Regional freight operators, island suppliers and relief agencies need to move heavy parcels and spares between places with no runway and no good road. They want an uncrewed electric cargo aircraft that takes off and lands vertically, flies its route by itself, and is loaded from the ground by two people through a side door.

It works outdoors in rain and stands outside overnight. The ground crew must reach batteries, power electronics and flight computers without taking the airframe apart. If one battery or one branch of the supply fails, the aircraft must still hold a hover and land. Cargo is lashed with the operators' existing fittings, and the aircraft charges from their 720 V equipment. Hangar doors and landing pads set the outside limits, which count everything that sticks out, with propellers in any position.

| Need | Target or limit |
|---|---|
| Aircraft built a year | 40 |
| Payload | 400 kg |
| Take-off mass | 2,000 kg at most |
| Mass without cargo, batteries included | 1,600 kg at most |
| Range at full payload | 200 km |
| Cruising speed | 180 km/h |
| Electric power in hover | 370 kW at most |
| Supply | 720 V DC nominal |
| Span | 16 m at most |
| Length | 12 m at most |
| Height | 3.4 m at most |
| Largest crate, through the side door | 1.0 m long, 0.7 m deep, 0.7 m high |
| Lashing | L-track fittings to MS33601, 25.4 mm pitch |
| Hard landing, level | 2.5 times the weight, no permanent bend |
| One pack or supply branch lost | hover and land |
| Weather | flight and parking in rain |

## Design

## What the brief asks of the air and the ground

At 2,000 kg the weight is 19.6 kN. The range takes 200 / 180 = 1.11 h. A hard landing puts 2.5 × 19.6 = 49 kN on the ground gear.

| Layout | Sized at the limits | Result |
|---|---|---|
| Rotors only, no wing | 370 kW × 1.11 h = 411 kWh, or 1,540 kg of cells at 7.2 kWh per 27 kg | Batteries alone nearly fill the empty mass |
| Wing with tilting rotors | Each tilt drive holds full thrust, and a jam halfway spoils both hover and cruise | Adds a failure that the other layouts lack |
| Wing, fixed lift rotors, separate pushers | About 120 kW in cruise (estimate): 133 kWh, plus 18 kWh for 3 minutes of hover | Chosen |

The wing has about 16 m² and the canard about 2 m². At 50 m/s they need a lift coefficient of about 0.7. Twenty-four modules of 7.2 kWh give 173 kWh against the 151 kWh needed.

## Ten rotors, because two may stop together

A rotor is 2.75 m across. At 1,240 rpm it gives its 1.96 kN share, and at 1,550 rpm 1.96 × (1550/1240)² = 3.06 kN. With eight rotors, a dead branch that feeds two would leave six to give 19.6 / 6 = 3.27 kN each, which is too much. With ten, eight remain. Trimming the aircraft then asks at most about 2.85 kN of any one (estimate).

Six packs of four modules feed six buses, joined in a ring by fused ties. Five buses each feed one pair of lift rotors on opposite sides. The sixth feeds the pod's pusher. A lost pack therefore stops no motor, and a lost bus stops two lift rotors at most.

Three rotors sit on each inner boom and two on each outer one. The price is a tight row: the inner front and middle shafts are 2,815 mm apart, so their discs pass with only about 60 mm between them.

## Torque on every axis

Ideal hover power is 1,962 N × √(1,962 / (2 × 1.225 × 5.94)) = 22.8 kW a rotor. At 70% efficiency the shaft needs 32.5 kW, or 250 N m.

| Axis | Needs | Has |
|---|---|---|
| Lift rotor, hover | 250 N m | 280 rated |
| Lift rotor, one bus out | 250 × 2.85 / 1.96 = 364 N m | 420 peak |
| Pusher, 40 kW at 2,200 rpm | 174 N m | 190 rated |
| Rudder, 900 × 215 mm | 32 N m | 60 |
| Outer aileron, 1,130 × 135 mm (the inner is shorter) | 16 N m | 60 |
| Elevator, 520 × 135 mm | 7 N m | 60 |

Hinge moments are 0.5 × 1,531 Pa × area × chord. Arm and horn are equally long, so the ailerons and elevators get the servo's own torque.

The motors drive directly. A gearbox would add a wearing part to each of thirteen shafts. A pair of 7209 angular-contact bearings, 30 mm apart, carries thrust and hub moment. The 45 mm shaft is bored 32 mm. A hub moment of 600 N m (estimate) gives 600,000 / 6,660 mm³ = 90 MPa there, and roughly twice that in the 1 mm fillet behind the upper bearing, whose fatigue life has yet to be worked out. The lift carrier's web is 10 mm thick with 4 mm fillets, since this moment passes through it to the mount.

## Keeping thirteen inverters cool and dry

Twelve inverters hang fins up between the booms' frames, next to their motors where possible, and drop out through keel hatches. The thirteenth hangs in the pod's tail. Round vents in the boom's top feed those below them. Three in each inner boom have no vents above. There a folded guide leads air from three 50 mm keel holes to the fan, and ten slots in the hatch let it out. Without the guide the fan would draw its own warm air. Frames dam the rain, so the inner keels, fins and belly have 8 mm drains.

## Hold, batteries and landing gear

The hold lies between two cargo frames near the centre of mass, with packs ahead of and behind it. Two L-tracks are screwed through the floor into rails. The door hinges at its front edge and opens 80°.

Two bent tubes carry the runners. With the centre of mass near x = 4.6 m (estimate), a rear leg takes 17.2 kN, 0.909 m outboard of the beam that carries it. A 6 mm wall would see 15.6 kN m / 27,200 mm³ = 575 MPa, above the roughly 500 MPa yield of 7075-T6. The 10 mm wall sees 413 MPa, or about 440 with the tube's rake. The front tube has 6 mm: 7.3 kN a leg gives 243 MPa, or about 260 with its rake.

## Pieces for forty aircraft a year

| Pieces | Material | Process | What it asks of the shape |
|---|---|---|---|
| Skins, boom shells, spars, blades, flanged frames | bakelite | cured between matched moulds | halves that part cleanly, glue lands |
| Most wing ribs, most boom frames, keel beams, floor | phenolic laminate | cut from plate | flat pieces |
| Lift mounts, lug ribs, roof beams, bow saddles | aluminium 7075-T6 | cut from plate | holes square to faces or edges |
| Carriers, bells, hub blocks | aluminium 6061-T6 | turned | round profiles |
| Shafts, wing pins | steel 42CrMo4 | turned | thread reliefs |
| Skid bows | aluminium 7075-T6 | flat-oval tube, bent soft, then hardened | one 230 mm bend radius |
| Rails, tracks, runners | aluminium 6061-T6 | sawn from stock | constant sections |
| Skid shoes and cuffs | PA12 | sintered from powder | free curves, no tooling |
| Motor caps; air guides | aluminium 5052-H32 | spun; cut and folded | even wall |

Aluminium skins of equal thickness would weigh almost twice as much as bakelite. The mass limit decides against them, and strength pays for it, as the check shows.

Motors, bearings, servos, cell modules, power modules, contactors, avionics and connectors are bought.

## Cables, assembly and service

Power cables run unbroken from the distribution boxes through holes in the wing's ribs and along the boom floors. Bakelite skins don't screen the signal pairs from the motors' angle sensors, so each pair needs a surge suppressor at both ends, one on the angle board and one on the inverter's driver board; neither is in the model yet. Each pack has a 30 mm vent duct to the belly and a hose to a coupling for a ground cooler, so no cooling plant flies.

1. Slide the pod's frames on to beams and rails, with packs and boxes; add skids, avionics and skins.
2. Lower the closed wing and pin it at four lugs, reached through the starboard opening.
3. Join canard and inner booms, and raise them to the wing; then the outer booms.
4. Close keels and crowns; fit rotors and pushers last.

Packs leave through the starboard panel and avionics through the nose panel.

## Verdicts, and what this design still owes

| Target | Verdict |
|---|---|
| 40 a year | Not costed, nor shown: one every 52 / 40 = 1.3 weeks, against mould and bonding times still to be worked out |
| 1,600 kg empty | Missed: the pieces use it all, and cables and hoses add about 65 kg (estimate) |
| 400 kg payload at 2,000 kg | Missed: 2,065 kg with full load, or 335 kg of cargo |
| Range, speed | To be tested; the drag is an estimate, and whether the spare 22 kWh covers drive losses, ageing and reserve must be calculated |
| 370 kW in hover | To be tested: 325 kW at the shafts at 2,000 kg and 341 kW at 2,065 kg, so motors and inverters may lose 8% at most |
| 720 V | Met: 4 × 180 V |
| Span, length, height | Met: 14.5, 10.8 and 3.0 m, of 16, 12 and 3.4 |
| Crate, 1.0 × 0.7 × 0.7 m | Met: 1.06 m past the open door, 0.78 m between tracks, 0.82 m under the roof beams |
| Lashing | Met: 25.4 mm pitch |
| One branch lost | To be tested: 2.94 kN asked at 2,065 kg, 3.06 available |
| Hard landing | Missed: without drag the bows hold, at 440 of 500 MPa, the rear cargo frame does not |
| Rain | To be tested |
| Access | Met by screwed panels and hatches, except for the pod's inverter, whose way out must be settled |
| Charging | Open: full packs exceed 720 V, so operators must state their chargers' top voltage |
| Loading by two | To be tested: the floor is 0.72 m up |
| Flying itself | To be tested: the model holds no software |

The largest debt is the strength of the moulded pieces. At full thrust the two rotors ahead of the wing bend an inner boom by 3.1 kN × (3.97 + 1.15) m = 15.9 kN m. Over 153,000 mm³ that is 104 MPa, while plain bakelite breaks in tension near 50 MPa. The rear cargo frame would see about 345 MPa in the hard landing (estimate), and the blade roots are also over. The aircraft must not fly until a fibre-reinforced thermoset from the same moulds is proven. The rear cargo frame's 5 mm web must also grow until its stress suits that material; how far has to be worked out. To win back the 65 kg, and what the other changes add, the stronger skins must be thinner wherever buckling allows, which means a new outer half for each of their moulds, as spars, ribs and frames fit the inside. Fibres also make the skins denser, so whether this saves enough is still open.

Smaller debts: drag on landing brings the rear bow to about 480 MPa (estimate), near yield, so its 10 mm wall must grow. The 60 mm between lift rotors, and about 45 mm between a parked rear blade's tip and its boom's pusher, leave little room for blade movement. That movement must be measured at full thrust on a ground stand, and the front rotors moved forward and the pushers aft by what the gaps lack; longer booms weigh more and bend more.

None of these changes is in the model that follows, and all of them hold up its release. Without the lighter skins it would carry 335 kg at most.

design.py (build123d, millimetres) builds the pieces and their assembly, and ends with product, the parts list, where each made piece names the folder of its shop programs. Its other words: bodies: what moves as one, the first standing still; joins: how the copies of a body hold; joints: a tree, each at 0 in the pose drawn; stops: copies that meet at the end of a range; loops: pins that close a linkage; cables: drawn only; order: each copy with the way it comes from, and how far; show: about six seconds of the product at work; carries: the load of its use; yearly: how many are made in a year; spec: the ratings, loads, sizes and flows of such a product; drives: what moves each axis; tools: tool points with their payload; balances: it walks, flies, swims or balances; tolerances: datums, sizes and fits that matter, by piece. Part 1 of 6:

FILE: design.py
"""Uncrewed two-tonne lift-and-cruise cargo aircraft: ten lift rotors, three pushers, canard, four booms and a pod on skids.

x runs aft from the inner booms' noses, y to starboard, z up from the underside of the skids.
"""

import math
from bisect import bisect
from collections import defaultdict
from functools import cache
from typing import NamedTuple

from build123d import *


LAMINATE = "bakelite"
PLATE = "phenolic laminate"
ALLOY, STRONG_ALLOY, SHEET_ALLOY, STEEL, STAINLESS = "aluminium 6061-T6", "aluminium 7075-T6", "aluminium 5052-H32", "alloy steel 42CrMo4", "stainless steel 304"
FOAM = "foam"
SKIN, POD_SKIN = 1.3, 1.3
BOOM_SKIN, FLAP_SKIN, FRONT_CROWN_T = 1.5, 1.5, 1.8  # solid laminate
CORE, FACING = 15, 1.2  # that cover's foam core and inner facing
STRAP = (40, 1.6)  # bonded behind the booms' seams: wide, thick
MODEL_TOLERANCE = 0.07  # half of what the moulds hold
BOND, EDGE_BOND = 0.1, 0.05  # glue lines between faces, and at the edge of a plate; laminates are trimmed at a dry fit for 0.5 to 1 of paste
DRAFT = 0.6
SEAM = 2  # sealant gap between airframe sections

# Lift stations: x, height of the fairing's rim, lean toward starboard on the starboard boom
INNER_Y, OUTER_Y = 1510, 4470
INNER_MOTORS = [(520, 2325, 8), (3335, 2300, 0), (7745, 2290, 8)]
OUTER_MOTORS = [(3865, 2320, -9), (7500, 2340, -9)]
RIM_R, HUMP_HALF = 178, 195
KEEL_Z = {"inner": 1990, "outer": 2020}
KEEL_END = 7260
BOOM_END, PUSHER_Z, NACELLE_R = 9165, 2128, 132


def hump(motor, mid, bottoms):
    """Rows of a motor fairing, whose outline at the rim's height is a circle."""
    x, rim, _ = motor
    halves = {dx: HUMP_HALF - 45 * (dx / 450) ** 2 for dx in (-180, -90, 0, 90, 180)}
    return [(x + dx, half, bottoms[0] + (bottoms[1] - bottoms[0]) * (dx + 180) / 360, mid, mid + (rim - mid) / math.sqrt(1 - (RIM_R**2 - dx**2) / half**2), 2.1, 2) for dx, half in halves.items()]


# Hulls: x, half width, bottom, widest line, top, fullness below and above
INNER_BOOM = [
    (0, 10, 2140, 2150, 2160, 2, 2), (20, 40, 2110, 2150, 2190, 2, 2), (100, 88, 2058, 2152, 2242, 2, 2), (210, 134, 2016, 2158, 2282, 2, 2),
    *hump(INNER_MOTORS[0], 2168, (1984, 1940)),
    (850, 166, 1928, 2152, 2283, 2.2, 2), (1100, 148, 1906, 2125, 2266, 2.3, 2.1), (1700, 143, 1874, 2108, 2262, 2.3, 2.2), (2400, 143, 1854, 2100, 2258, 2.3, 2.2),
    (2800, 147, 1846, 2110, 2257, 2.3, 2.1), (3010, 167, 1843, 2135, 2267, 2.2, 2),
    *hump(INNER_MOTORS[1], 2150, (1842, 1842)),
    (3660, 167, 1842, 2135, 2267, 2.2, 2), (3900, 147, 1842, 2110, 2254, 2.3, 2.1), (4400, 143, 1842, 2100, 2252, 2.3, 2.2), (6700, 143, 1842, 2100, 2252, 2.3, 2.2),
    (7200, 147, 1843, 2110, 2253, 2.3, 2.1), (7420, 167, 1852, 2130, 2264, 2.2, 2),
    *hump(INNER_MOTORS[2], 2145, (1864, 1902)),
    (8070, 167, 1918, 2138, 2270, 2.1, 2), (8400, 143, 1952, 2130, 2262, 2, 2),
    *[(x, NACELLE_R, PUSHER_Z - NACELLE_R, PUSHER_Z, PUSHER_Z + NACELLE_R, 2, 2) for x in (8850, 8980, BOOM_END)],
]
OUTER_BOOM = [
    (3345, 10, 2122, 2132, 2142, 2, 2), (3365, 40, 2092, 2132, 2172, 2, 2), (3445, 88, 2040, 2138, 2228, 2, 2), (3555, 134, 1996, 2150, 2274, 2, 2),
    *hump(OUTER_MOTORS[0], 2162, (1966, 1926)),
    (4195, 166, 1920, 2148, 2280, 2.2, 2), (4450, 147, 1920, 2125, 2256, 2.3, 2.1), (4900, 143, 1928, 2115, 2252, 2.3, 2.2), (6500, 143, 1928, 2115, 2252, 2.3, 2.2),
    (6920, 148, 1934, 2130, 2262, 2.3, 2.1), (7170, 166, 1938, 2160, 2296, 2.2, 2),
    *hump(OUTER_MOTORS[1], 2178, (1948, 2000)),
    (7820, 146, 2040, 2168, 2290, 2, 2), (7990, 90, 2086, 2158, 2222, 2, 2), (8095, 38, 2122, 2152, 2182, 2, 2), (8118, 10, 2142, 2151, 2160, 2, 2),
]
POD_END, POD_PUSHER_Z = 7700, 1412
POD = [
    (2125, 14, 840, 854, 868, 2, 2), (2135, 75, 775, 862, 935, 2, 2), (2175, 165, 685, 890, 1010, 2.1, 2.1), (2300, 325, 550, 940, 1185, 2.3, 2.2), (2600, 482, 420, 1014, 1430, 2.7, 2.5),
    (3100, 590, 338, 1100, 1707, 2.7, 2.5), (3700, 672, 326, 1147, 1920, 2.7, 2.5), (4400, 715, 352, 1170, 2016, 2.7, 2.5), (5100, 703, 421, 1195, 1990, 2.7, 2.5),
    (5800, 616, 585, 1246, 1910, 2.7, 2.5), (6500, 456, 823, 1314, 1815, 2.4, 2.3), (7100, 296, 1052, 1370, 1695, 2.1, 2.1),
    (POD_END, NACELLE_R, POD_PUSHER_Z - NACELLE_R, POD_PUSHER_Z, POD_PUSHER_Z + NACELLE_R, 2, 2),
]
BLISTER = [(-315, 5, -24, -18, -13, 2, 2), (-300, 18, -46, -16, -6, 2, 2), (-250, 36, -76, -14, 0, 2.3, 2), (-180, 44, -90, -14, 2, 2.6, 2), (-90, 40, -85, -12, 2, 2.6, 2), (10, 28, -70, -8, 2, 2.6, 2)]

# The pod's seams, seen from the side: x, z
OVAL = [(2560, 890), (2615, 1070), (2850, 1295), (3290, 1558), (3815, 1725), (4345, 1770), (4960, 1725), (5485, 1630), (5885, 1500), (6020, 1340), (5945, 1100), (5700, 875), (5270, 725), (4770, 640), (3915, 600), (3230, 626), (2800, 695), (2615, 780)]
SCREEN_EDGE = [(2050, 1085), (2235, 1105), (2400, 1150), (2570, 1228), (2970, 1447), (3200, 1575), (3340, 1680), (3405, 1790), (3410, 1950)]
BELLY_EDGE = [(2050, 705), (2500, 655), (2900, 565), (3400, 535), (4100, 537), (4800, 580), (5465, 675), (6100, 798), (6500, 872), (6640, 850), (6690, 700)]
DOOR_X = (3870, 5300)
ROOF_X = 3900  # where the wing root fairing begins

# Aerofoils: place along the span, nose x, nose z, chord, thickness / chord, fillet ahead of the nose and behind the tail
CREST, WEDGE, BOW = 0.33, 0.55, 2.03  # thickest point, start of the flat rear faces, curvature between them
TAPER = 2 * BOW * (WEDGE - CREST)
INCIDENCE, UPPER_SHARE, TAIL_HALF, TAIL_KNEE = 4, 0.62, 2, 90
NOSE_LAND, TAIL_LAND = 8, 0.3  # where the two skins are bonded: wide, and as a share of the length behind the knee
BOOM_SEAT = 145  # the wing keeps one section this far to each side of a boom's middle
ROOT = (4290, 1925, 1900, 0.125)
AT_INNER, AT_OUTER = (4690, 2200, 1370, 0.15), (5140, 2200, 1030, 0.15)
AT_TIP = (5750, 2280, 580, 0.15)
ROOT_Y, TIP_Y = 530, 6720
GULL = [(ROOT_Y, *ROOT, 70, 0), (640, 4350, 1947, 1825, 0.128, 22, 0), (800, 4440, 2005, 1710, 0.133, 0, 0), (1100, 4600, 2130, 1495, 0.143, 0, 0), (1250, 4665, 2184, 1405, 0.148, 35, 30), (INNER_Y - BOOM_SEAT, *AT_INNER, 130, 110)]
WINGLET = [(TIP_Y, *AT_TIP, 0, 0), (6900, 5825, 2292, 525, 0.14, 0, 0), (7060, 5965, 2322, 415, 0.125, 0, 0), (7180, 6140, 2362, 265, 0.11, 0, 0), (7250, 6290, 2398, 115, 0.11, 0, 0)]
CANARD_MID, CANARD_END = (150, 2310, 700, 0.15), (550, 2135, 510, 0.15)
CANARD_SEAT = (1290, 1400)
CANARD_TIP = [(1620, 670, 2115, 380, 0.17, 0, 0), (1730, 670, 2115, 380, 0.17, 0, 0), (1950, 745, 2115, 335, 0.15, 0, 0), (2150, 880, 2115, 250, 0.13, 0, 0), (2280, 1010, 2112, 160, 0.12, 0, 0), (2345, 1105, 2108, 75, 0.12, 0, 0)]
# The fin's span runs down from z = 0, so its places are heights with the sign turned
FIN_TAIL, FIN_RAKE = (8690, 1010), 0.19
FIN_FLOOR = 850  # the fin is solid below this height
FIN = [(-z, nose, 0, FIN_TAIL[0] + FIN_RAKE * (z - FIN_TAIL[1]) + heel - nose, thick, 0, 0) for z, nose, thick, heel in [
    (2040, 7290, 0.095, 0), (1880, 7300, 0.095, 0), (1790, 7475, 0.097, 0), (1700, 7615, 0.1, 0), (1570, 7742, 0.103, 0), (1200, 8046, 0.105, 0),
    (1010, 8180, 0.105, 0), (920, 8252, 0.105, 18), (850, 8345, 0.1, 58), (812, 8450, 0.08, 95), (796, 8600, 0.07, 112)]]


def along(rows, at):
    """The row at a place between two rows, on curves that pass through all rows and never overshoot them."""
    k = min(max(bisect([r[0] for r in rows], at) - 1, 0), len(rows) - 2)
    a, b = rows[k], rows[k + 1]
    h = b[0] - a[0]
    t = (at - a[0]) / h

    def slope(j, i):
        near = rows[max(j - 1, 0):j + 2]
        rates = [((q[i] - p[i]) / (q[0] - p[0]), q[0] - p[0]) for p, q in zip(near, near[1:])]
        (p, hp), (q, hq) = rates[0], rates[-1]
        return 3 * (hp + hq) / ((2 * hq + hp) / p + (hq + 2 * hp) / q) if p * q > 0 else 0

    return (at, *((1 + 2 * t) * (1 - t) ** 2 * a[i] + t * (1 - t) ** 2 * h * slope(k, i) + t * t * (3 - 2 * t) * b[i] + t * t * (t - 1) * h * slope(k + 1, i) for i in range(1, len(a))))


def between(a, b, at):
    """The row at a place on the straight line from one row to another."""
    return tuple(p + (q - p) * (at - a[0]) / (b[0] - a[0]) for p, q in zip(a, b))


def thirds(rule, start, end):
    return [rule(start + (end - start) * k / 3) for k in range(4)]


def curved(rows, last=math.inf):
    """Runs from each row to the next: two rows where the section stays, four where it changes."""
    given = [along(rows, x) for x in sorted({min(r[0], last) for r in rows})]
    return [[a, b] if math.dist(a[1:], b[1:]) < 1e-9 else thirds(lambda at: along(rows, at), a[0], b[0]) for a, b in zip(given, given[1:])]


def on_span(span, t):
    """The point at t on the Bezier curve with these control points."""
    while len(span) > 1:
        span = [tuple(p + (q - p) * t for p, q in zip(a, b)) for a, b in zip(span, span[1:])]
    return span[0]


def through(points):
    """Control points of the cubic through four evenly spaced points."""
    if len(points) == 2:
        return [tuple(p) for p in points]
    weights = ((6, 0, 0, 0), (-5, 18, -9, 2), (2, -9, 18, -5), (0, 0, 0, 6))
    return [tuple(sum(w * v for w, v in zip(row, values)) / 6 for values in zip(*points)) for row in weights]


def crossing(rule, low, high):
    """Where a rising or falling rule passes zero."""
    above = rule(low) > 0
    for _ in range(45):
        middle = (low + high) / 2
        low, high = (middle, high) if (rule(middle) > 0) == above else (low, middle)
    return middle


def straight(corners):
    """A polygon as a section: a ring of spans, each given by its control points."""
    return [[a, b] for a, b in zip(corners, [*corners[1:], corners[0]])]


def outline(section):
    return Wire([Edge.make_bezier(*span) if len(span) > 2 else Edge.make_line(*span) for span in section])


def lofted(runs, section, plane):
    """One solid through the sections of all rows, with a patch for each span of each run."""
    nets = [[[[tuple(plane(row[0]).from_local_coords(p)) for p in span] for span in section(row)] for row in run] for run in runs]
    faces = [Face(outline(nets[0][0])), Face(outline(nets[-1][-1]))]
    for run in nets:
        for spans in zip(*run):
            net = [through(track) for track in zip(*spans)]
            flat = len(net) == 2 and len(run) == 2
            faces.append(Face(Wire.make_polygon([*net[0], *net[1][::-1]])) if flat else Face.make_bezier_surface(net).transform_geometry(Matrix()))
    return Solid(Shell(faces))


def to_tolerance(piece):
    """Large laminates are modelled to MODEL_TOLERANCE, not to the kernel's tenth of a nanometre, which keeps their meshes workable."""
    for corner in piece.vertices():
        corner.wrapped.TShape().UpdateTolerance(MODEL_TOLERANCE)
    return piece


def quadrant(half, mid, end, fullness):
    """From the keel or crown to the widest line; a fullness of 2 gives an ellipse."""
    handle = (2 ** (-1 / fullness) - 0.5) * 8 / 3
    return [(0, end), (handle * half, end), (half, mid + handle * (end - mid)), (half, mid)]


def ring(rows, x, wall=0):
    """A hull's section at x, moved in by a wall; x across and y up."""
    now, ahead = along(rows, x), along(rows, x + 0.1)
    inward = [wall * math.hypot(1, (b - a) / 0.1) for a, b in zip(now, ahead)]
    lower, upper = quadrant(now[1] - inward[1], now[3], now[2] + inward[2], now[5]), quadrant(now[1] - inward[1], now[3], now[4] - inward[4], now[6])[::-1]
    return [lower, upper, *([(-y, z) for y, z in span[::-1]] for span in (upper, lower))]


def once(rule):
    """Keeps what a rule gives for a list of rows."""
    kept = cache(lambda rows, *sizes: rule(list(rows), *sizes))
    return lambda rows, *sizes: kept(tuple(rows), *sizes)


@once
def hull(rows, wall=0):
    """A smooth body through the rows; with a wall, the room inside it, which is open where the body ends wide."""
    inset = lambda row, x: 1.2 * wall * max(1 - abs(x - row[0]) / 60, 0) * (row[1] < 20)
    runs = [[(r[0] + inset(rows[0], r[0]) - inset(rows[-1], r[0]),) for r in run] for run in curved(rows)]
    return lofted(runs, lambda row: ring(rows, row[0], wall), Plane.YZ.offset)


@once
def hull_net(rows, start, end, wall):
    """Control points of that body's patches between two rows."""
    return [[through(track) for track in zip(*spans)] for spans in zip(*thirds(lambda at: ring(rows, at, wall), start, end))]


def hull_section(rows, x, wall=0):
    """The section of that body at any x."""
    k = min(bisect([r[0] for r in rows], x), len(rows) - 1)
    start, end = rows[k - 1][0], rows[k][0]
    return [[on_span(track, (x - start) / (end - start)) for track in patch] for patch in hull_net(rows, start, end, wall)]


def half_width(rows, x, z, wall=0):
    lower, upper = hull_section(rows, x, wall)[:2]
    span = upper if z > upper[0][1] else lower
    return on_span(span, crossing(lambda t: on_span(span, t)[1] - z, 0, 1))[0]


def hull_z(rows, x, y, side, wall=0):
    """Height of a hull's top (1) or bottom (-1)."""
    span = hull_section(rows, x, wall)[side > 0]
    return on_span(span, crossing(lambda t: on_span(span, t)[0] - abs(y), 0, 1))[1]


def on_hull(rows, x, y, side):
    """A plane that touches a hull's top or bottom, its z pointing outward."""
    point = lambda x, y: Vector(x, y, hull_z(rows, x, y, side))
    aft, right = point(x + 0.5, y) - point(x - 0.5, y), point(x, y + 0.5) - point(x, y - 0.5)
    return Plane(point(x, y), x_dir=aft, z_dir=aft.cross(right) * side)


def on_flank(rows, x, z, hand):
    """The same for its starboard (1) or port (-1) side."""
    point = lambda x, z: Vector(x, hand * half_width(rows, x, z), z)
    aft, up = point(x + 0.5, z) - point(x - 0.5, z), point(x, z + 0.5) - point(x, z - 0.5)
    return Plane(point(x, z), x_dir=aft, z_dir=up.cross(aft) * hand)


def half_thickness(row, s, share):
    """Height of one face above the chord, at the share s of the chord."""
    shape = 0.5 * math.sqrt(max(1 - (1 - s / CREST) ** 2, 0)) if s < CREST else 0.5 - BOW * (s - CREST) ** 2 if s < WEDGE else TAPER * (1 - s)
    return 2 * share * row[4] * row[3] * shape + TAIL_HALF * (2 * shape if s < CREST else 1)


def chord_z(row, x):
    return row[2] - (x - row[1]) * math.tan(math.radians(INCIDENCE))


def face_z(row, x, side, wall=0):
    """Height of the wing's or canard's upper (1) or lower (-1) face at x, moved in by a wall."""
    s = (x - row[1]) / row[3]
    full = half_thickness(row, CREST, UPPER_SHARE if side > 0 else 1 - UPPER_SHARE)
    high = half_thickness(row, s, UPPER_SHARE if side > 0 else 1 - UPPER_SHARE)
    return chord_z(row, x) + side * (high - wall * (high / full if s < CREST else 1))


def on_face(row_at, x, y, hand=1, side=1):
    """A plane that touches the wing's or canard's upper (1) or lower (-1) face, its z pointing outward."""
    point = lambda x, y: Vector(x, hand * y, face_z(row_at(y), x, side))
    aft, right = point(x + 0.5, y) - point(x - 0.5, y), (point(x, y + 0.5) - point(x, y - 0.5)) * hand
    return Plane(point(x, y), x_dir=aft, z_dir=aft.cross(right) * side)


NOSE_ARC = math.radians(55)  # the share of the elliptic nose that a fillet draws forward


def aerofoil(row, wall=0, cambered=True):
    """One section, in x aft and y up: an elliptic nose, a parabolic back, and two flat faces that run to a blunt tail."""
    _, nose, _, chord, _, fore, aft = row
    tip = nose - fore + (NOSE_LAND + wall * fore / 25 if wall > 0 else wall)
    crest, wedge, knee, tail = nose + CREST * chord, nose + WEDGE * chord, nose + chord - min(TAIL_KNEE, 0.3 * chord), nose + chord + aft
    faces = []
    for side in (1, -1):
        share = 0.5 + side * (UPPER_SHARE - 0.5) * cambered
        full, at_wedge, at_knee = (half_thickness(row, (x - nose) / chord, share) - wall for x in (crest, wedge, knee))
        spans = []
        for start, end in ((0, NOSE_ARC), (NOSE_ARC, math.pi / 2)):
            handle = 4 / 3 * math.tan((end - start) / 4)
            spans.append([(crest - (crest - nose) * (math.cos(a) - h * math.sin(a)), full * (math.sin(a) + h * math.cos(a))) for a, h in ((start, 0), (start, handle), (end, -handle), (end, 0))])
        spans[0][:2] = [(tip, high) for _, high in spans[0][:2]]
        spans.append([(crest + (wedge - crest) * k / 3, full + (at_wedge - full) * drop) for k, drop in enumerate((0, 0, 1 / 3, 1))])
        land = TAIL_LAND if wall > 0 else 0
        spans += [[(wedge, at_wedge), (knee, at_knee)], [(knee, at_knee), (tail - land * (tail - knee) - min(wall, 0), TAIL_HALF - wall + land * (at_knee + wall - TAIL_HALF))]]
        faces.append([[(x, chord_z(row, x) * cambered + side * high) for x, high in span] for span in spans])
    upper, lower = faces
    return [*upper, [upper[-1][-1], lower[-1][-1]], *(span[::-1] for span in lower[::-1])]


def across(y):
    """The plane of a section along the span, with x aft and z up."""
    return Plane.XZ.offset(-y)


def panel(runs, wall=0):
    return lofted(runs, lambda row: aerofoil(row, wall), across)


def tapered(rows, start, end):
    return thirds(lambda y: between(*rows, y), start, end)


def fillet_run(rows, start, end, ahead=130, behind=110):
    """The run from start, at a boom's side, to end, over which the fillets of nose and tail run out."""
    return sorted((*row[:5], ahead * (1 - k / 3) ** 2, behind * (1 - k / 3) ** 2) for k, row in enumerate(tapered(rows, start, end)))


def both_sides(runs):
    """The port runs added to the starboard ones, with a stretch of one section wherever two runs lie apart."""
    runs = [[(-r[0], *r[1:]) for r in run[::-1]] for run in runs[::-1]] + runs
    joined = runs[:1]
    for run in runs[1:]:
        joined += [[joined[-1][-1], run[0]], run] if run[0][0] > joined[-1][-1][0] + 1 else [run]
    return joined


MID_PANEL = ((INNER_Y + BOOM_SEAT, *AT_INNER, 0, 0), (OUTER_Y - BOOM_SEAT, *AT_OUTER, 0, 0))
OUTER_PANEL = ((OUTER_Y + BOOM_SEAT, *AT_OUTER, 0, 0), WINGLET[0])
CANARD_PANEL = ((0, *CANARD_MID, 0, 0), (CANARD_SEAT[0], *CANARD_END, 0, 0))
FILLET_RUN, BEAK_RUN, CANARD_FILLET_RUN = 150, (25, 300), 120


def wing_runs(last=math.inf):
    (a, *_), (b, *_), (c, *_) = *MID_PANEL, OUTER_PANEL[0]
    mid = [fillet_run(MID_PANEL, a, a + 2 * FILLET_RUN), tapered(MID_PANEL, a + 2 * FILLET_RUN, b - 2 * FILLET_RUN), fillet_run(MID_PANEL, b, b - 2 * FILLET_RUN)]
    outer = [fillet_run(OUTER_PANEL, c, c + FILLET_RUN), tapered(OUTER_PANEL, c + FILLET_RUN, TIP_Y)]
    return both_sides([*curved(GULL), *mid, *outer, *curved(WINGLET, last)])


def canard_runs(last=CANARD_SEAT[1]):
    seat = CANARD_SEAT[0]
    root = fillet_run(CANARD_PANEL, seat, seat - CANARD_FILLET_RUN, 25, 0)
    return both_sides([fillet_run(CANARD_PANEL, *BEAK_RUN, 115, 0), tapered(CANARD_PANEL, BEAK_RUN[1], seat - CANARD_FILLET_RUN), root, [root[-1], (last, *root[-1][1:])]])


def canard_tip_runs(last=math.inf, first=CANARD_TIP[0][0]):
    return [[(first, *CANARD_TIP[0][1:]), CANARD_TIP[1]], *curved(CANARD_TIP[1:], last)]


def fin_body(wall=0):
    return lofted(curved(FIN, -FIN_FLOOR if wall else math.inf), lambda row: aerofoil(row, wall, cambered=False), lambda z: Plane.XY.offset(-z))


# ---------------------------------------------------------------- features and standard parts

PITCH = {3: 0.5, 4: 0.7, 5: 0.8, 6: 1, 8: 1.25, 10: 1.5, 12: 1.75}
CLEAR = {3: 3.4, 4: 4.5, 5: 5.5, 6: 6.6, 8: 9, 10: 11, 12: 13.5}
HEAD = {3: (5.5, 2.5), 4: (7, 3), 5: (8.5, 4), 6: (10, 5), 8: (13, 6), 10: (16, 8), 12: (18, 10)}  # ISO 4762: head, key
BUTTON = {4: (7.6, 2.2, 2.5), 6: (10.5, 3.3, 4)}  # ISO 7380: head, height, key
SUNK = {3: (6.72, 2), 4: (8.96, 2.5), 6: (13.44, 4)}  # ISO 10642: head, key
WASHER = {5: (5.3, 10, 1), 6: (6.4, 12, 1.6), 8: (8.4, 16, 1.6), 12: (13, 24, 2.5)}  # ISO 7089
LOCK_WASHER = (8.7, 13.5, 2.5)  # DIN 25201-4 wedge-lock pair, M8
PRESS_NUT = (6.4, 1.5, 8.7, 2)  # M4 broaching nut for laminates: knurled shank and its length, body and its height
LEAD = 0.5  # lead-in chamfer
UP, DOWN, AFT, FORE, RIGHT, LEFT = (0, 0, 1), (0, 0, -1), (1, 0, 0), (-1, 0, 0), (0, 1, 0), (0, -1, 0)
ON_FLOOR = (Align.CENTER, Align.CENTER, Align.MIN)


class Bore(NamedTuple):
    """A hole that is drilled, tapped or reamed; depth is that of its full size."""
    at: tuple
    way: tuple
    d: float
    depth: float
    work: str = "drill"
    blind: bool = False
    countersink: float = 0


def sunk(at, way, d, depth):
    """The hole for a countersunk screw."""
    return Bore(tuple(at), tuple(way), CLEAR[d], depth, countersink=SUNK[d][0])


def drill_depth(bore):
    """How deep the drill's full diameter goes in a blind hole."""
    return bore.depth + (3 * PITCH[bore.d] if bore.work == "tap" else 0)


def cutters(bores):
    shapes = []
    for bore in bores:
        r = bore.d / 2
        core = r - PITCH[bore.d] / 2 if bore.work == "tap" else r
        end = [(core, bore.depth), (core, drill_depth(bore)), (0, drill_depth(bore) + 0.6 * core)] if bore.blind else [(0, bore.depth)]
        start = -2 if bore.countersink else 0
        corners = list(dict.fromkeys([(0, start), (r, start), (r, bore.depth), *end]))
        shapes.append(Plane(bore.at, z_dir=bore.way) * Solid.revolve(Plane.XZ * Face(Wire.make_polygon(corners)), 360, Axis.Z))
    return shapes


def countersinks(bores):
    """90 degree cones, from a millimetre outside to the inside of the drilled hole."""
    sizes = [(bore, bore.countersink / 2 + 1, bore.d / 2 - 0.5) for bore in bores if bore.countersink]
    return [Solid.make_cone(wide, narrow, wide - narrow, Plane(bore.at, z_dir=bore.way).offset(-1)) for bore, wide, narrow in sizes]


def bolt_circle(d, count, start=0):
    return [(d / 2 * math.cos(a), d / 2 * math.sin(a)) for a in (math.radians(start + 360 * k / count) for k in range(count))]


def corners_of(x, y):
    return [(-x, -y), (x, -y), (x, y), (-x, y)]


def level(spots, z):
    return [(x, y, z) for x, y in spots]


def turned(corners, bores=()):
    """A profile of radii and heights, revolved about z, then drilled."""
    with BuildPart() as piece:
        with BuildSketch(Plane.XZ):
            Polygon(*corners, align=None)
        revolve(axis=Axis.Z)
        if bores:
            add(cutters(bores), mode=Mode.SUBTRACT)
    return piece.part


def plate(sketch, thickness, bores=()):
    """A flat piece or a length of profile, from z = 0 up, then drilled."""
    with BuildPart() as piece:
        extrude(sketch, thickness, dir=UP)
        for tools in filter(None, (cutters(bores), countersinks(bores))):
            add(tools, mode=Mode.SUBTRACT)
    return piece.part


def sleeve(inner_d, outer_d, z0, z1, edge=LEAD):
    a, b = inner_d / 2, outer_d / 2
    return [(a + edge, z0), (b - edge, z0), (b, z0 + edge), (b, z1 - edge), (b - edge, z1), (a + edge, z1), (a, z1 - edge), (a, z0 + edge)]


def arcs(points):
    """Circular arcs through an odd number of points."""
    bent = lambda a, b, c: (Vector(b) - Vector(a)).cross(Vector(c) - Vector(a)).length > 0.005 * math.dist(a, c)
    return [Edge.make_three_point_arc(*trio) if bent(*trio) else Edge.make_line(trio[0], trio[2]) for trio in zip(points[::2], points[1::2], points[2::2])]


def lines(points):
    return [Edge.make_line(a, b) for a, b in zip(points, points[1:])]


def window(x0, x1, y0, y1, radius=25):
    with Locations(((x0 + x1) / 2, (y0 + y1) / 2)):
        RectangleRounded(x1 - x0, y1 - y0, radius, mode=Mode.SUBTRACT)


def round_holes(spots, d):
    with Locations(*spots):
        Circle(d / 2, mode=Mode.SUBTRACT)


def headed(d, length, head, key):
    tip = min(0.12 * d, 0.6)
    with BuildPart() as screw:
        add(turned([(0, -length), (d / 2 - tip, -length), (d / 2, tip - length), (d / 2, 0), *head, (0, head[-1][1])]))
        with BuildSketch(Plane.XY.offset(head[-1][1])):
            RegularPolygon(key / 2, 6, major_radius=False)
        extrude(amount=-0.55 * head[-1][1], mode=Mode.SUBTRACT)
    return screw.part


@cache
def make_cap_screw(d, length):
    r, key = HEAD[d][0] / 2, HEAD[d][1]
    return headed(d, length, [(r, 0), (r, 0.9 * d), (0.9 * r, d)], key)


@cache
def make_combi_screw(d, length, washer):
    """A socket screw that stands on its captive washer."""
    (_, across_washer, t), r = washer, HEAD[d][0] / 2
    return headed(d, length - t, [(across_washer / 2, 0), (across_washer / 2, t), (r, t), (r, t + 0.9 * d), (0.9 * r, t + d)], HEAD[d][1])


@cache
def make_button_screw(d, length):
    across_head, height, key = BUTTON[d]
    return headed(d, length, [(share * across_head / 2, rise * height) for share, rise in ((1, 0), (1, 0.15), (0.9, 0.4), (0.68, 0.75), (0.47, 1))], key)


@cache
def make_sunk_screw(d, length):
    (head, key), tip = SUNK[d], 0.1 * d
    with BuildPart() as screw:
        add(turned([(0, -length), (d / 2 - tip, -length), (d / 2, tip - length), (d / 2, (d - head) / 2), (head / 2, 0), (0, 0)]))
        with BuildSketch():
            RegularPolygon(key / 2, 6, major_radius=False)
        extrude(amount=-0.4 * d, mode=Mode.SUBTRACT)
    return screw.part


@cache
def make_press_nut():
    shank, reach, body, height = PRESS_NUT
    return turned([(2, -reach), (shank / 2, -reach), (shank / 2, 0), (body / 2, 0), (body / 2, height), (2, height)])


@cache
def make_nut(d, flats, height, collar=0):
    with BuildPart() as nut:
        with BuildSketch():
            RegularPolygon(flats / 2, 6, major_radius=False)
        extrude(amount=height)
        if collar:
            with Locations((0, 0, height)):
                Cone(0.47 * flats, 0.4 * flats, collar, align=ON_FLOOR)
        Hole(d / 2)
    return nut.part


@cache
def make_pin(d, length, start=0, edge=None):
    edge = edge or d / 10
    return turned([(0, start), (d / 2 - edge, start), (d / 2, start + edge), (d / 2, start + length - edge), (d / 2 - edge, start + length), (0, start + length)])


@cache
def make_ring(inner_d, outer_d, height, edge=LEAD):
    return turned(sleeve(inner_d, outer_d, 0, height, edge))


@cache
def make_unit(length, width, height, screw=0, spots=()):
    """A bought box that stands on z = 0, with tapped holes in its underside."""
    with BuildPart() as unit:
        with BuildSketch():
            RectangleRounded(length, width, min(4, width / 5))
        extrude(amount=height)
        chamfer(unit.edges().group_by(Axis.Z)[-1], 1)
        if screw:
            add(cutters([Bore((x, y, 0), UP, screw, 3 * screw) for x, y in spots]), mode=Mode.SUBTRACT)
    return unit.part


def posts(spots, z, d=9, height=6):
    """Terminal studs with their nuts, on a bought unit."""
    with Locations(*level(spots, z)):
        Cylinder(d / 2, height, align=ON_FLOOR)


@cache
def make_board(length, width, holes, hole_d=3.2):
    with BuildPart() as board:
        with BuildSketch():
            RectangleRounded(length, width, 3)
            round_holes(holes, hole_d)
        extrude(amount=BOARD)
    return board.part


BOARD = 1.6
SOCKET_SHANK, SOCKET_AXIS = {"power": 32, "data": 12, "coolant": 24, "vent": 32}, {"power": 21, "data": 9, "coolant": 15, "vent": 21}  # hole in the wall, height of the cable above it
SOCKET_MOUTH, SOCKET_TAIL = {"power": 40, "data": 24, "coolant": 30, "vent": 40}, 8


@cache
def make_socket(kind):
    """A keyed right-angle plug in its panel socket; the cable leaves toward +x."""
    axis, mouth = SOCKET_AXIS[kind], SOCKET_MOUTH[kind]
    with BuildPart() as socket:
        with BuildSketch():
            RectangleRounded(2 * axis, 2 * axis, 3)
        extrude(amount=2 * axis)
        with BuildSketch(Plane.YZ):
            with Locations((0, axis)):
                Circle(0.8 * axis)
        extrude(amount=mouth)
        with BuildSketch():
            Circle(SOCKET_SHANK[kind] / 2 - BOND)
        extrude(amount=-SOCKET_TAIL)
    return socket.part


# ---------------------------------------------------------------- moulded shells

# Control surfaces share one section: a round nose on the hinge and two flat faces
FLAP_TAIL, FLAP_R, FLAP_GAP, COVE = 135, 19.5, 14, 14  # hinge to tail, nose radius, room between two surfaces, skin's edge ahead of the hinge
RUDDER_TAIL, RUDDER_R, RUDDER_Z, RUDDER_LENGTH = 215, 20, 1025, 900
COVE_NOTCH, COVE_NOTCHES = (80, 12), (90, 450, 810)  # in the fin's edge ahead of the rudder: long and deep; along the hinge
AILERON_Y, AILERONS = 4790, (660, 1130)
ELEVATOR_Y, ELEVATORS = 135, (520, 520)
AILERON_HORNS, ELEVATOR_HORNS = (300, 900), (370, 690)  # along the hinge from its inner end
WEB_AHEAD, WEB, FLANGE_WIDTH = 45, 3, 40  # rear spar's web ahead of the hinge
WING_FLANGE, CANARD_FLANGE = (5, 2), 3  # the spars' flanges; the wing's thin out from the inner booms to the tips
FRONT_SPAR, ROOT_REAR_SPAR = (0.17, 0.21), 0.69  # shares of the chord
RUDDER_SERVO_Y = 1040  # along the hinge
HATCH_GAP, HATCH_CORNER, TOOL_HOLE = 0.5, 15, 28
SERVO_HATCH, RUDDER_HATCH = (-275, -128, -135, 55), (-135, 62, -28, 70)  # from the hinge and the horn; from the rudder servo's face
VENT_D, VENT_Y = 50, 60
DRAIN_D, DRAIN_OFF, DRAINED_FRAMES = 8, 15, {"inner": (1, 4), "outer": ()}  # drain holes: across, uphill of a frame, and the booms' frames that hold rain back
VENTS = {"inner": [*range(1130, 1730, 118), *range(2070, 2700, 150), *range(8190, 8700, 120)], "outer": [*range(4230, 4560, 100), *range(6830, 7180, 100)]}
DUCTED = {"inner": (1, 2, 3), "outer": ()}  # the inverters that have no vents above them, and breathe through the keel
INTAKE_Y, INTAKE_PITCH, INTAKE_HOLES = 103, 75, 3  # in the keel beside each of these, as large as the vents
EXIT_SLOT, EXIT_PITCH, EXIT_SLOTS = (105, 10), (120, 22), (2, 5)  # in its hatch: along and across
GRILLE_X, GRILLE_SLOT, GRILLE_PITCH = 8985, 14, 22
PROBE_D, PROBE_Z, PROBE_X = 45, 2316, (-1245, -1115)
BOOM_FITTING, SADDLE_Z = (25, 140), {"inner": 2072, "outer": 2098}  # along x and y; their undersides
LUG_Y, LUG_X, LUG_Z, LUG_R, LUG_T = 295, (4730, 5240), 1725, 30, 8
LUG_HEEL, FORK = (130, 55), 10  # where a lug's sloping edge ends, aft of and above its pin; the core between a roof beam's cheeks
INSERT, INSERTS = (20, 15), [(4760, 330), (5150, 330), (5040, INNER_Y - 60), (5040, INNER_Y + 60)]  # for the handling frame, potted in the wing's upper cover: x, y
WING_HOLE = 110  # cable ways into booms and pod
SKID_Y, SKID_Z, SKID_D = 1055, 36, 56
BOW_SECTION, BOW_WALL, BOW_R, BOW_ANGLE = (56, 116), {"front": 6, "rear": 10}, 230, 56
BOWS = {"front": (2510, 585, 30), "rear": (5170, 555, 19)}  # x and z of the cross member, rake of the legs


class Laminate(NamedTuple):
    """A moulded skin: what lies between two bodies on one side of a parting, less its openings, the notches in its rim and what is drilled."""
    outer: Solid
    inner: Solid
    side: Solid
    pull: tuple
    openings: tuple = ()
    notches: tuple = ()
    outline: Solid = None
    bores: tuple = ()


def laminate(form):
    with BuildPart() as piece:
        add(form.outer & (form.side & form.outline if form.outline else form.side))
        as_splines = [cone.transform_geometry(Matrix()) for cone in countersinks(form.bores)]  # like the skin that they cut
        for tools in filter(None, ([form.inner], [*form.openings, *form.notches], cutters(form.bores), as_splines)):
            add(tools, mode=Mode.SUBTRACT)
    return to_tolerance(piece.part)


def other_hand(piece):
    with BuildPart() as twin:
        add(piece.mirror(Plane.XZ))
    return twin.part


def block(x0, x1, y0, y1, z0, z1):
    return Solid.make_box(abs(x1 - x0), abs(y1 - y0), abs(z1 - z0), Plane((min(x0, x1), min(y0, y1), min(z0, z1))))


def through_y(shape, reach=900):
    """An outline in x and z, drawn right across."""
    return Solid.extrude(across(-reach) * Face(shape), (0, 2 * reach, 0))


def through_z(corners):
    return Solid.extrude(Plane.XY.offset(1500) * Face(Wire.make_polygon(corners)), (0, 0, 1500))


def beyond(curve, z):
    """All that lies between a seam and the height z."""
    ends = [curve[-1], (curve[-1][0], z), (curve[0][0], z), curve[0]]
    return through_y(Wire([Edge.make_spline(curve), *(Edge.make_line(a, b) for a, b in zip(ends, ends[1:]))]))


@cache
def hinge_plane(panel_rows, y, hand=1):
    """Origin on a control surface's hinge at y, x square to the rear spar, y along the hinge to starboard."""
    def point(y):
        row = between(*panel_rows, y)
        x = row[1] + row[3] - FLAP_TAIL
        return Vector(x, hand * y, (face_z(row, x, 1) + face_z(row, x, -1)) / 2)
    way = ((point(y + 1) - point(y)) * hand).normalized()
    aft = way.cross(Vector(0, 0, 1)).normalized()
    return Plane(point(y), x_dir=aft, z_dir=aft.cross(way))


def flap_cutout(panel_rows, y, lengths, hand):
    at, span = hinge_plane(panel_rows, y, hand), sum(lengths) + FLAP_GAP * len(lengths)
    corners = [at.from_local_coords((x, hand * s)) for x, s in ((-COVE, -FLAP_GAP), (300, -FLAP_GAP), (300, span), (-COVE, span))]
    return through_z([(p.X, p.Y) for p in corners])


def chord_side(runs, side):
    """All that lies above (1) or below (-1) the chords."""
    first, last = runs[0][0], runs[-1][-1]
    x0, x1, far = first[1] - 2600, first[1] + 1800, first[2] + side * 900
    parting = lambda row: straight([(x0, chord_z(row, x0) + side * BOND / 2), (x1, chord_z(row, x1) + side * BOND / 2), (x1, far), (x0, far)])
    return lofted([[(first[0] - 100, *first[1:]), first], *runs, [last, (last[0] + 100, *last[1:])]], parting, across)


def hatch_way(at, x0, x1, y0, y1, reach, gap=0):
    """An opening's outline, less a gap, drawn out from its plane."""
    with BuildSketch() as shape:
        with Locations(((x0 + x1) / 2, (y0 + y1) / 2)):
            RectangleRounded(abs(x1 - x0) - 2 * gap, abs(y1 - y0) - 2 * gap, HATCH_CORNER - gap)
    return Solid.extrude(at * shape.face(), at.z_dir * reach)


def servo_opening(panel_rows, y, horn, hand, gap=0):
    hinge, (x0, x1, y0, y1) = hinge_plane(panel_rows, y, hand), SERVO_HATCH
    at = Plane(hinge.from_local_coords((0, hand * horn, -FLAP_R)), x_dir=hinge.x_dir, z_dir=UP)
    return hatch_way(at.offset(-150), x0, x1, hand * y0, hand * y1, 300, gap)


def rudder_opening(gap=0):
    x0, x1, y0, y1 = RUDDER_HATCH
    return hatch_way(rudder_plane().offset(30), x0, x1, RUDDER_SERVO_Y + y0, RUDDER_SERVO_Y + y1, 200, gap)


def blisters(panel_rows, y, horns, wall):
    """They stand upright, so that they leave the mould, with the pushrod in their middle."""
    body, hinges = hull(BLISTER, wall), {hand: hinge_plane(panel_rows, y, hand) for hand in (1, -1)}
    return [Plane(at.from_local_coords((0, hand * s, -50)), x_dir=at.x_dir, z_dir=UP).offset(50) * body for hand, at in hinges.items() for s in horns]


def web_x(row, rear):
    """The flat outer face of a spar's web."""
    if not rear:
        return row[1] + FRONT_SPAR[0] * row[3]
    y, tail = abs(row[0]), row[1] + row[3]
    if row[1] < CANARD_END[0] + 1 or y >= MID_PANEL[1][0]:
        return tail - FLAP_TAIL - WEB_AHEAD / hinge_plane(CANARD_PANEL if row[1] < ROOT[0] else OUTER_PANEL, 0).x_dir.X
    if y <= MID_PANEL[0][0]:
        return row[1] + ROOT_REAR_SPAR * row[3]
    return between(*((r[0], web_x(r, True)) for r in MID_PANEL), y)[1]


def fitting_x(row, rear):
    return web_x(row, rear) + (1 if rear else -1) * (BOOM_FITTING[0] / 2 + BOND)


def wing_hole_x(row):
    return (web_x(row, False) + web_x(row, True)) / 2


BOOM_ROW = {"inner": GULL[-1], "outer": (OUTER_Y, *AT_OUTER, *GULL[-1][5:])}
BOOM_Y = {"inner": INNER_Y, "outer": OUTER_Y}
BOOM_ROWS = {"inner": INNER_BOOM, "outer": OUTER_BOOM}
BOOM_MOTORS = {"inner": INNER_MOTORS, "outer": OUTER_MOTORS}
POD_HOLE_X = 5470
SOLID_TIP_Y, NAV_LIGHT = 7180, (7140, 6150)  # y; y and x
LIGHT_STUD = (8, 10)  # hollow, for the lead


@cache
def wing_skin_form(side):
    outer, inner = panel(wing_runs()), panel(wing_runs(SOLID_TIP_Y), SKIN)
    openings = [flap_cutout(OUTER_PANEL, AILERON_Y, AILERONS, hand) for hand in (1, -1)]
    if side > 0:
        openings += [Solid.make_cylinder(5, 1500, Plane((NAV_LIGHT[1], hand * NAV_LIGHT[0], 1500))) for hand in (1, -1)]
        openings += [Solid.make_cylinder(INSERT[0] / 2 + BOND, 1500, Plane((x, hand * y, 1500))) for x, y in INSERTS for hand in (1, -1)]
    else:
        outer, inner = outer.fuse(*blisters(OUTER_PANEL, AILERON_Y, AILERON_HORNS, 0)), inner.fuse(*blisters(OUTER_PANEL, AILERON_Y, AILERON_HORNS, SKIN))
        openings += [servo_opening(OUTER_PANEL, AILERON_Y, horn, hand) for horn in AILERON_HORNS for hand in (1, -1)]
        long, wide = BOOM_FITTING[0] / 2 + SEAM, BOOM_FITTING[1] / 2 + SEAM
        for hand in (1, -1):
            for kind, row in BOOM_ROW.items():
                y = hand * BOOM_Y[kind]
                openings += [block(x - long, x + long, y - wide, y + wide, 1500, 3000) for rear in (False, True) for x in [fitting_x(row, rear)]]
                openings.append(Solid.make_cylinder(WING_HOLE / 2, 1500, Plane((wing_hole_x(row), y, 1500))))
            openings += [block(x - LUG_R - SEAM, x + LUG_HEEL[0] + SEAM, hand * (LUG_Y - SEAM), hand * (LUG_Y + LUG_T + SEAM), 1500, 3000) for x in LUG_X]
            openings.append(Solid.make_cylinder(WING_HOLE * 0.75, 1500, Plane((POD_HOLE_X, hand * 170, 1500))))
    return Laminate(outer, inner, chord_side(wing_runs(), side), (0, 0, side), tuple(openings))


@cache
def make_wing_skin(side):
    return laminate(wing_skin_form(side))


CANARD_AERIALS = (600, 755)
PROBE_ROOT = web_x(between(*CANARD_PANEL, BEAK_RUN[0]), False)

@cache
def canard_skin_form(side):
    outer, inner = panel(canard_runs()), panel(canard_runs(CANARD_SEAT[1] + 5), SKIN)
    openings = [flap_cutout(CANARD_PANEL, ELEVATOR_Y, ELEVATORS, hand) for hand in (1, -1)]
    r = PROBE_D / 2 + BOND
    mouth = Wire(arcs([(-r, PROBE_Z), (0, PROBE_Z + side * r), (r, PROBE_Z)]) + lines([(r, PROBE_Z), (r + 1, PROBE_Z - side * 30), (-r - 1, PROBE_Z - side * 30), (-r, PROBE_Z)]))
    if side < 0:
        outer, inner = outer.fuse(*blisters(CANARD_PANEL, ELEVATOR_Y, ELEVATOR_HORNS, 0)), inner.fuse(*blisters(CANARD_PANEL, ELEVATOR_Y, ELEVATOR_HORNS, SKIN))
        openings += [servo_opening(CANARD_PANEL, ELEVATOR_Y, horn, hand) for horn in ELEVATOR_HORNS for hand in (1, -1)]
    else:
        openings += [Solid.make_cylinder(8, 1500, Plane((x, 0, 1500))) for x in CANARD_AERIALS]
    return Laminate(outer, inner, chord_side(canard_runs(), side), (0, 0, side), tuple(openings), (Solid.extrude(Plane.YZ * Face(mouth), (PROBE_ROOT - 30, 0, 0)),))


@cache
def make_canard_skin(side):
    return laminate(canard_skin_form(side))


@cache
def canard_tip_form(side):
    return Laminate(panel(canard_tip_runs()), panel(canard_tip_runs(CANARD_TIP[-2][0], CANARD_TIP[0][0] - 5), SKIN), chord_side(canard_tip_runs(), side), (0, 0, side))


@cache
def make_canard_tip(side):
    return laminate(canard_tip_form(side))


def rudder_plane():
    """Origin on the rudder's hinge at its foot, x aft, y up the hinge."""
    way = Vector(FIN_RAKE, 0, 1).normalized()
    x = FIN_TAIL[0] + FIN_RAKE * (RUDDER_Z - FIN_TAIL[1]) - RUDDER_TAIL / way.Z
    return Plane((x, 0, RUDDER_Z), x_dir=(way.Z, 0, -way.X), z_dir=(0, -1, 0))


@cache
def boom_body(kind, wall=0):
    rows = BOOM_ROWS[kind]
    if kind == "outer":
        return hull(rows, wall)
    return hull(rows[:-1] + [(BOOM_END + 2 * wall, *rows[-1][1:])], wall) + fin_body(wall)


def keel_side(kind, gap=0):
    return block(-100, KEEL_END + gap if kind == "inner" else 8300, -400, 400, 1700, KEEL_Z[kind] + gap)


def wing_way(row):
    """A wing's section with its sealant gap, drawn right across."""
    return panel([[(y, *row[1:]) for y in (-950, 950)]], -SEAM)


def saddle(row, front=None):
    """The wing's section with its sealant gap, and all above its chord, which the two crown fairings close."""
    nose, tail = row[1] - row[5] - SEAM - 3, row[1] + row[3] + row[6] + SEAM + 3
    start = [front, (nose, chord_z(row, nose))] if front else [(nose, chord_z(row, nose))]
    corners = [*start, (tail, chord_z(row, tail)), (tail, 2700), (start[0][0], 2700)]
    return wing_way(row), through_y(Wire.make_polygon(corners))


def pierce(at, d):
    """A hole through a skin, square to the plane that touches it."""
    return Bore(tuple(at.origin + at.z_dir * 3), tuple(-at.z_dir), d, 12)


def vents(kind, side):
    return [pierce(at, VENT_D) for at in (on_hull(BOOM_ROWS[kind], x, side * VENT_Y, 1) for x in VENTS[kind])]


def intakes(kind):
    """They open into the room between an air guide and the boom's side."""
    spots = [guide_middle(k) + INTAKE_PITCH * (n - (INTAKE_HOLES - 1) / 2) for k in DUCTED[kind] for n in range(INTAKE_HOLES)]
    return [pierce(on_hull(BOOM_ROWS[kind], x, INTAKE_Y, -1), VENT_D) for x in spots]


def fin_drain():
    """In the inboard side, just above the fin's floor, where the rain from the rear vents gathers."""
    z = FIN_FLOOR + DRAIN_D / 2 + 1
    row = along(FIN, -z)
    return pierce(Plane((row[1] + CREST * row[3], -half_thickness(row, CREST, 0.5), z), z_dir=LEFT), DRAIN_D)


def floor_drains(rows, spots):
    """On a hull's middle line."""
    return [pierce(on_hull(rows, x, 0, -1), DRAIN_D) for x in spots]


def nacelle_seats():
    """Planes that touch an inner boom's tail at the screws of the pusher's mount."""
    return [Plane((BOOM_END + FOOT_Z - MOUNT_T / 2, NACELLE_R * y, PUSHER_Z + NACELLE_R * z), z_dir=(0, y, z)) for y, z in NACELLE_SCREWS]


@cache
def boom_side_form(kind, side):
    """The outboard (1) or inboard (-1) side of a starboard boom, about the boom's own middle."""
    openings, notches = [keel_side(kind), *saddle(BOOM_ROW[kind])], []
    for x, rim, lean in BOOM_MOTORS[kind]:
        (notches if lean * side < 0 else openings).append(Pos(x, 0, rim) * Rot(-lean, 0, 0) * block(-260, 260, -300, 300, 0, 400))
    if kind == "inner":
        openings.append(wing_way(CANARD_TIP[0] if side > 0 else canard_runs()[-1][-1]))
        openings.append(rudder_plane() * block(-COVE, 400, -4, RUDDER_LENGTH + 4, -300, 300))
        openings += [rudder_plane() * block(-COVE - COVE_NOTCH[1], 0, y - COVE_NOTCH[0] / 2, y + COVE_NOTCH[0] / 2, -300, 300) for y in COVE_NOTCHES]
        slots = [(GRILLE_X + k * GRILLE_PITCH, PUSHER_Z + up * 8, PUSHER_Z + up * 118) for k in range(4) for up in (1, -1)]
        openings += [block(x, x + GRILLE_SLOT, -300, 300, z0, z1) for x, z0, z1 in slots] + [rudder_opening()] * (side < 0)
    screws = [pierce(at, CLEAR[4]) for at in nacelle_seats() if kind == "inner" and at.origin.Y * side > 0]
    drains = [fin_drain()] * (kind == "inner" and side < 0)
    return Laminate(boom_body(kind), boom_body(kind, BOOM_SKIN), block(-100, 9400, side * BOND / 2, side * 400, 600, 2800), (0, side, 0), tuple(openings), tuple(notches), bores=vents(kind, side) + screws + drains)


@cache
def make_boom_side(kind, side):
    return laminate(boom_side_form(kind, side))


def keel_form(kind):
    """The boom's lower flange, bonded to both keel straps. Hatches lie under the inverters and the junction block, and under each front wing bolt a hole for its key, which also drains."""
    holes = [Solid.make_cylinder(TOOL_HOLE / 2, 400, Plane((x, y, 1700))) for x, y in saddle_bolts(kind)[:2]]
    drains = floor_drains(BOOM_ROWS[kind], [FRAMES[kind][k] - DRAIN_OFF for k in DRAINED_FRAMES[kind]])
    return Laminate(hull(BOOM_ROWS[kind]), hull(BOOM_ROWS[kind], BOOM_SKIN), keel_side(kind, -BOND), DOWN, (*map(keel_opening, hatch_x(kind)), *holes), bores=drains + intakes(kind))


@cache
def make_keel(kind):
    return laminate(keel_form(kind))


def strap_bodies(kind):
    return hull(BOOM_ROWS[kind], BOOM_SKIN + BOND), hull(BOOM_ROWS[kind], BOOM_SKIN + BOND + STRAP[1])


def keel_strap_form(kind):
    """Laps the seam between the keel and the side to starboard."""
    z, half = KEEL_Z[kind], STRAP[0] / 2
    return Laminate(*strap_bodies(kind), block(-100, 9400, 40, 400, 1700, 2500), RIGHT, outline=block(*KEEL_STRAP_X[kind], 0, 300, z - half, z + half))


@cache
def make_keel_strap(kind):
    return laminate(keel_strap_form(kind))


def top_strap_form(kind, k):
    """Laps the seam between a boom's two sides."""
    return Laminate(*strap_bodies(kind), block(-100, 9400, -400, 400, 2200, 2500), UP, outline=block(*TOP_STRAP_X[kind][k], -STRAP[0] / 2, STRAP[0] / 2, 2100, 2450))


@cache
def make_top_strap(kind, k):
    return laminate(top_strap_form(kind, k))


@cache
def pod_body(wall=0):
    return hull(POD[:-1] + [(POD_END + wall, *along(POD, POD_END + wall)[1:])], wall)


def crown_form(kind, rear):
    """The fairing that carries a boom's or the pod's crown on to the wing's upper face."""
    row, front = (GULL[0], (ROOF_X, 1840)) if kind == "pod" else (BOOM_ROW[kind], None)
    outer, inner = (pod_body(), pod_body(POD_SKIN)) if kind == "pod" else (hull(BOOM_ROWS[kind]), hull(BOOM_ROWS[kind], BOOM_SKIN if rear else FRONT_CROWN_T))
    wing, above = saddle(row, front)
    crest = row[1] + CREST * row[3]
    reach = block(crest, 7000 if rear else 3000, -800, 800, 1500, 2600)
    if kind != "pod" and not rear:  # it ends short of a feather edge
        nose = aerofoil(row, -SEAM)[0]
        meets = lambda y: on_span(nose, crossing(lambda t: on_span(nose, t)[1] - hull_z(BOOM_ROWS[kind], on_span(nose, t)[0], y, 1, FRONT_CROWN_T), 0, 1))[0]
        edge = [(meets(y), y) for y in range(-80, 81, 20)]
        plan = Face(Wire.make_polygon([(3000, -200), (edge[0][0], -200), *edge, (edge[-1][0], 200), (3000, 200)]))
        reach = Solid.extrude(Pos(-30, 0, row[2] - 160) * plan, (60, 0, 400))
    return Laminate(outer, inner, (above - wing) & reach, (0, 0, 1))


@cache
def make_crown(kind, rear):
    return laminate(crown_form(kind, rear))


@cache
def seam_edge(name):
    return Edge.make_spline({"oval": OVAL, "screen": SCREEN_EDGE, "belly": BELLY_EDGE}[name], periodic=name == "oval")


def inside_seam(name, by, count=48):
    """Evenly spaced points so far toward the panel from its seam, in x and z."""
    edge, way = seam_edge(name), 1 if name == "screen" else -1
    return [tuple(edge @ t + Vector(0, 0, way * by).cross(edge % t))[:2] for t in (k / count for k in range(count + (name != "oval")))]


def oval_panel(gap=0):
    return through_y(Wire([Edge.make_spline(inside_seam("oval", gap, 96), periodic=True) if gap else seam_edge("oval")]), 950)


TAIL_VENTS = (7430, 45, [(-45, 45), (95, 165), (-165, -95)])  # x, length, heights about a line 12 below the pusher's axis
DOOR_GAP, PANEL_GAP = 3, 1
ROOF_AERIALS = (3780, 6400)


def pod_side_form():
    x, length, heights = TAIL_VENTS
    openings = [oval_panel(), beyond(SCREEN_EDGE, 2300), beyond(BELLY_EDGE, 100), *saddle(GULL[0], (ROOF_X, 1840))]
    openings += [block(x, x + length, -400, 400, POD_PUSHER_Z - 12 + z0, POD_PUSHER_Z - 12 + z1) for z0, z1 in heights]
    openings += [block(at - 5, at + 5, -5, 5, 1700, 2100) for at in ROOF_AERIALS]
    return Laminate(pod_body(), pod_body(POD_SKIN), block(2000, 7900, BOND / 2, 850, 200, 2200), (0, 1, 0), tuple(openings))


@cache
def make_pod_side():
    return laminate(pod_side_form())


def side_panel_form(name):
    """The dark oval: whole to starboard; to port a fore panel, the cargo door and an aft panel."""
    hand = 1 if name == "starboard" else -1
    x0, x1 = {"starboard": (2400, 6200), "fore": (2400, DOOR_X[0] - DOOR_GAP), "door": DOOR_X, "aft": (DOOR_X[1] + DOOR_GAP, 6200)}[name]
    outline = oval_panel(DOOR_GAP if name == "door" else PANEL_GAP) & block(x0, x1, -930, 930, 400, 2000)
    bores = [pierce(latch_plane(), LATCH_D + 2 * BOND)] if name == "door" else panel_bores(f"{name.capitalize()} panel")
    return Laminate(pod_body(), pod_body(POD_SKIN), block(2000, 7900, hand * 380, hand * 850, 200, 2200), (0, hand, 0), outline=outline, bores=bores)


@cache
def make_side_panel(name):
    return laminate(side_panel_form(name))


@cache
def make_door_seal():
    """An edge strip that fills the gap round the door."""
    rim = lambda gap: oval_panel(gap) & block(DOOR_X[0] - DOOR_GAP + gap, DOOR_X[1] + DOOR_GAP - gap, -930 - gap, -300 + gap, 400, 2000)
    return laminate(Laminate(pod_body(), pod_body(POD_SKIN), block(2000, 7900, -380, -850, 200, 2200), LEFT, (rim(DOOR_GAP - BOND),), outline=rim(2 * BOND)))


LATCH_X, LATCH_D = 5235, 22


def latch_plane():
    z = along(POD, LATCH_X)[3]
    point = lambda x: Vector(x, -half_width(POD, x, z), z)
    aft = (point(LATCH_X + 1) - point(LATCH_X - 1)).normalized()
    return Plane(point(LATCH_X), x_dir=aft, z_dir=aft.cross(Vector(0, 0, 1)))


def nose_panel_form():
    return Laminate(pod_body(), pod_body(POD_SKIN), beyond(inside_seam("screen", PANEL_GAP), 2300), (0, 0, 1), bores=panel_bores("Nose panel"))


@cache
def make_nose_panel():
    return laminate(nose_panel_form())


# Under the belly: x, y
BLADE_AERIALS = [(5900, -240), (6060, -210), (6470, -150), (3460, -260), (4230, -250), (2720, -230)]
ALTIMETER_AT, CAMERA_AT, ARMING_AT = (6270, -170), (6270, 120), [(2720, 200), (2720, -120)]
DUCT_D, OUTLETS = 30, {"lower": (0, 400), "upper": (150, 355), "rear": (0, 330)}  # of the packs' vents: x from the pack's middle, y
LOUVRE, LOUVRES, DRAIN_AT = (115, 22), [(2490, -137), (2490, -205)], (4040, -355)  # the avionics bay's two air slots; the hold's overflow


def outlet_seat(deck, hand):
    dx, y = OUTLETS[deck]
    return on_hull(POD, DECKS[deck][0] + PACK_X[hand < 0] + dx, -hand * y, -1)


def outlet_seats():
    return [*(outlet_seat(deck, hand) for deck in OUTLETS for hand in (1, -1)), on_hull(POD, *DRAIN_AT, -1)]


def belly_form():
    notches = [block(x - 60, x + 60, -850, 850, z - 46, 900) for x, z, _ in BOWS.values()]
    openings = [Solid.make_cylinder(8, 1200, Plane((x, y, 0))) for x, y in (*BLADE_AERIALS, ALTIMETER_AT, CAMERA_AT, *ARMING_AT)]
    openings += [Solid.extrude(Pos(*spot) * SlotOverall(*LOUVRE).face(), (0, 0, 600)) for spot in LOUVRES]
    outlets = [pierce(at, DUCT_D) for at in outlet_seats()]
    low_points = [x - way * DRAIN_OFF for name, (x, way, *_) in POD_FRAMES.items() if name != "tail"] + [HOLD_BAY[0] + DRAIN_OFF]  # one in each bay
    return Laminate(pod_body(), pod_body(POD_SKIN), beyond(inside_seam("belly", PANEL_GAP, 96), 100).cut(*notches), (0, 0, -1), tuple(openings), bores=panel_bores("Belly") + outlets + floor_drains(POD, low_points))


@cache
def make_belly():
    return laminate(belly_form())


# ---------------------------------------------------------------- covers of the electrics


class Hood(NamedTuple):
    """A moulded cover that stands on z = 0: its size at the foot, its flange, and holes (x, y, d) in flange and roof."""
    length: float
    width: float
    height: float
    flange: tuple
    holes: tuple
    wall: float = 2.5  # of the flange
    drilled: bool = False  # a long flange's holes are drilled in a jig, after it has shrunk


HOOD_SHELL = 1.5  # sides and roof


def hood_form(hood):
    def box(inset, z0, z1):
        with BuildPart() as body:
            with BuildSketch(Plane.XY.offset(z0)):
                RectangleRounded(hood.length - 2 * inset, hood.width - 2 * inset, 14 - inset)
            extrude(amount=z1 - z0, taper=1)
        return body.solid()

    with BuildPart() as foot:
        with BuildSketch(Plane.XY.offset(-1)):
            RectangleRounded(*hood.flange, 8)
        extrude(amount=hood.wall + 1)
    drilled = [(x, y, d) for x, y, d in hood.holes if hood.drilled and abs(x) > hood.length / 2]
    holes = tuple(Solid.make_cylinder(d / 2, hood.height + 10, Plane((x, y, -5))) for x, y, d in hood.holes if (x, y, d) not in drilled)
    bores = [Bore((x, y, 0), UP, d, hood.wall) for x, y, d in drilled]
    return Laminate(box(0, -1, hood.height) + foot.solid(), box(HOOD_SHELL, -2, hood.height - HOOD_SHELL), block(-600, 600, -600, 600, 0, 600), UP, holes, bores=bores)


@cache
def make_hood(hood):
    return laminate(hood_form(hood))


GASKET, GASKET_FITTED = 1.5, WASHER[5][2]  # closed-cell sheet, free and under its cover, which seats on a washer at each screw


@cache
def make_gasket(hood):
    with BuildSketch() as shape:
        RectangleRounded(*hood.flange, 8)
        RectangleRounded(hood.length - 2 * hood.wall, hood.width - 2 * hood.wall, 14 - hood.wall, mode=Mode.SUBTRACT)
        for x, y, _ in hood.holes:
            if abs(x) > hood.length / 2:
                SlotCenterPoint((x + math.copysign(10, x), y), (x, y), WASHER[5][1] + 0.6, mode=Mode.SUBTRACT)
    return plate(shape.sketch, GASKET)


# ---------------------------------------------------------------- motors and rotors; z is the shaft, from the fairing's rim


class Motor(NamedTuple):
    bore: float
    stator_d: float
    ring_d: float
    mount_circle: float
    window_circle: float
    window_d: float
    bolts: int
    web: float
    web_fillet: float


LIFT, PUSHER = Motor(216, 274, 296, 184, 150, 36, 8, 10, 4), Motor(164, 218, 240, 132, 130, 22, 6, 6, 0)  # the lift carrier's web takes its rotor's hub moment
AIR_GAP, BACK_IRON = 1, 6
STACK = (-66, -10)
BEARING, SEAT_GRIP, SHAFT_FILLET = (45, 85, 19), 0.03, 1  # 7209, in an N7 seat
BEARING_SHOULDERS, BEARING_RACE = (54, 77), 65
FOOT_Z, LIP_Z, PILOT_Z, MOUNT_T = -78, -7, -81, 12
TUBE_D, RIM_WALL, STATOR_STEP = 104, 4, 4
COVER_Z, COVER_D, COVER_BORE, COVER_NIP = -104, 103, 70, 0.3  # its flange stands off the carrier, so that its screws clamp the outer rings
COVER_SCREWS, ANGLE_BOARD_D, ANGLE_SCREWS = bolt_circle(95, 6), 86, bolt_circle(78, 3, 90)
ANGLE_PLUG, WINDING_PLUG, PHASE_ENTRY = (0, -25), (0, 24), (-35, 119)
FLANGE_D, FLANGE_Z, SPIGOT_D, SPIGOT_Z, SHAFT_END = 116, (-6, 6), 50, 45, -91
SHAFT_BORE, RELIEF = (32, 115), (42.6, -79, -76)
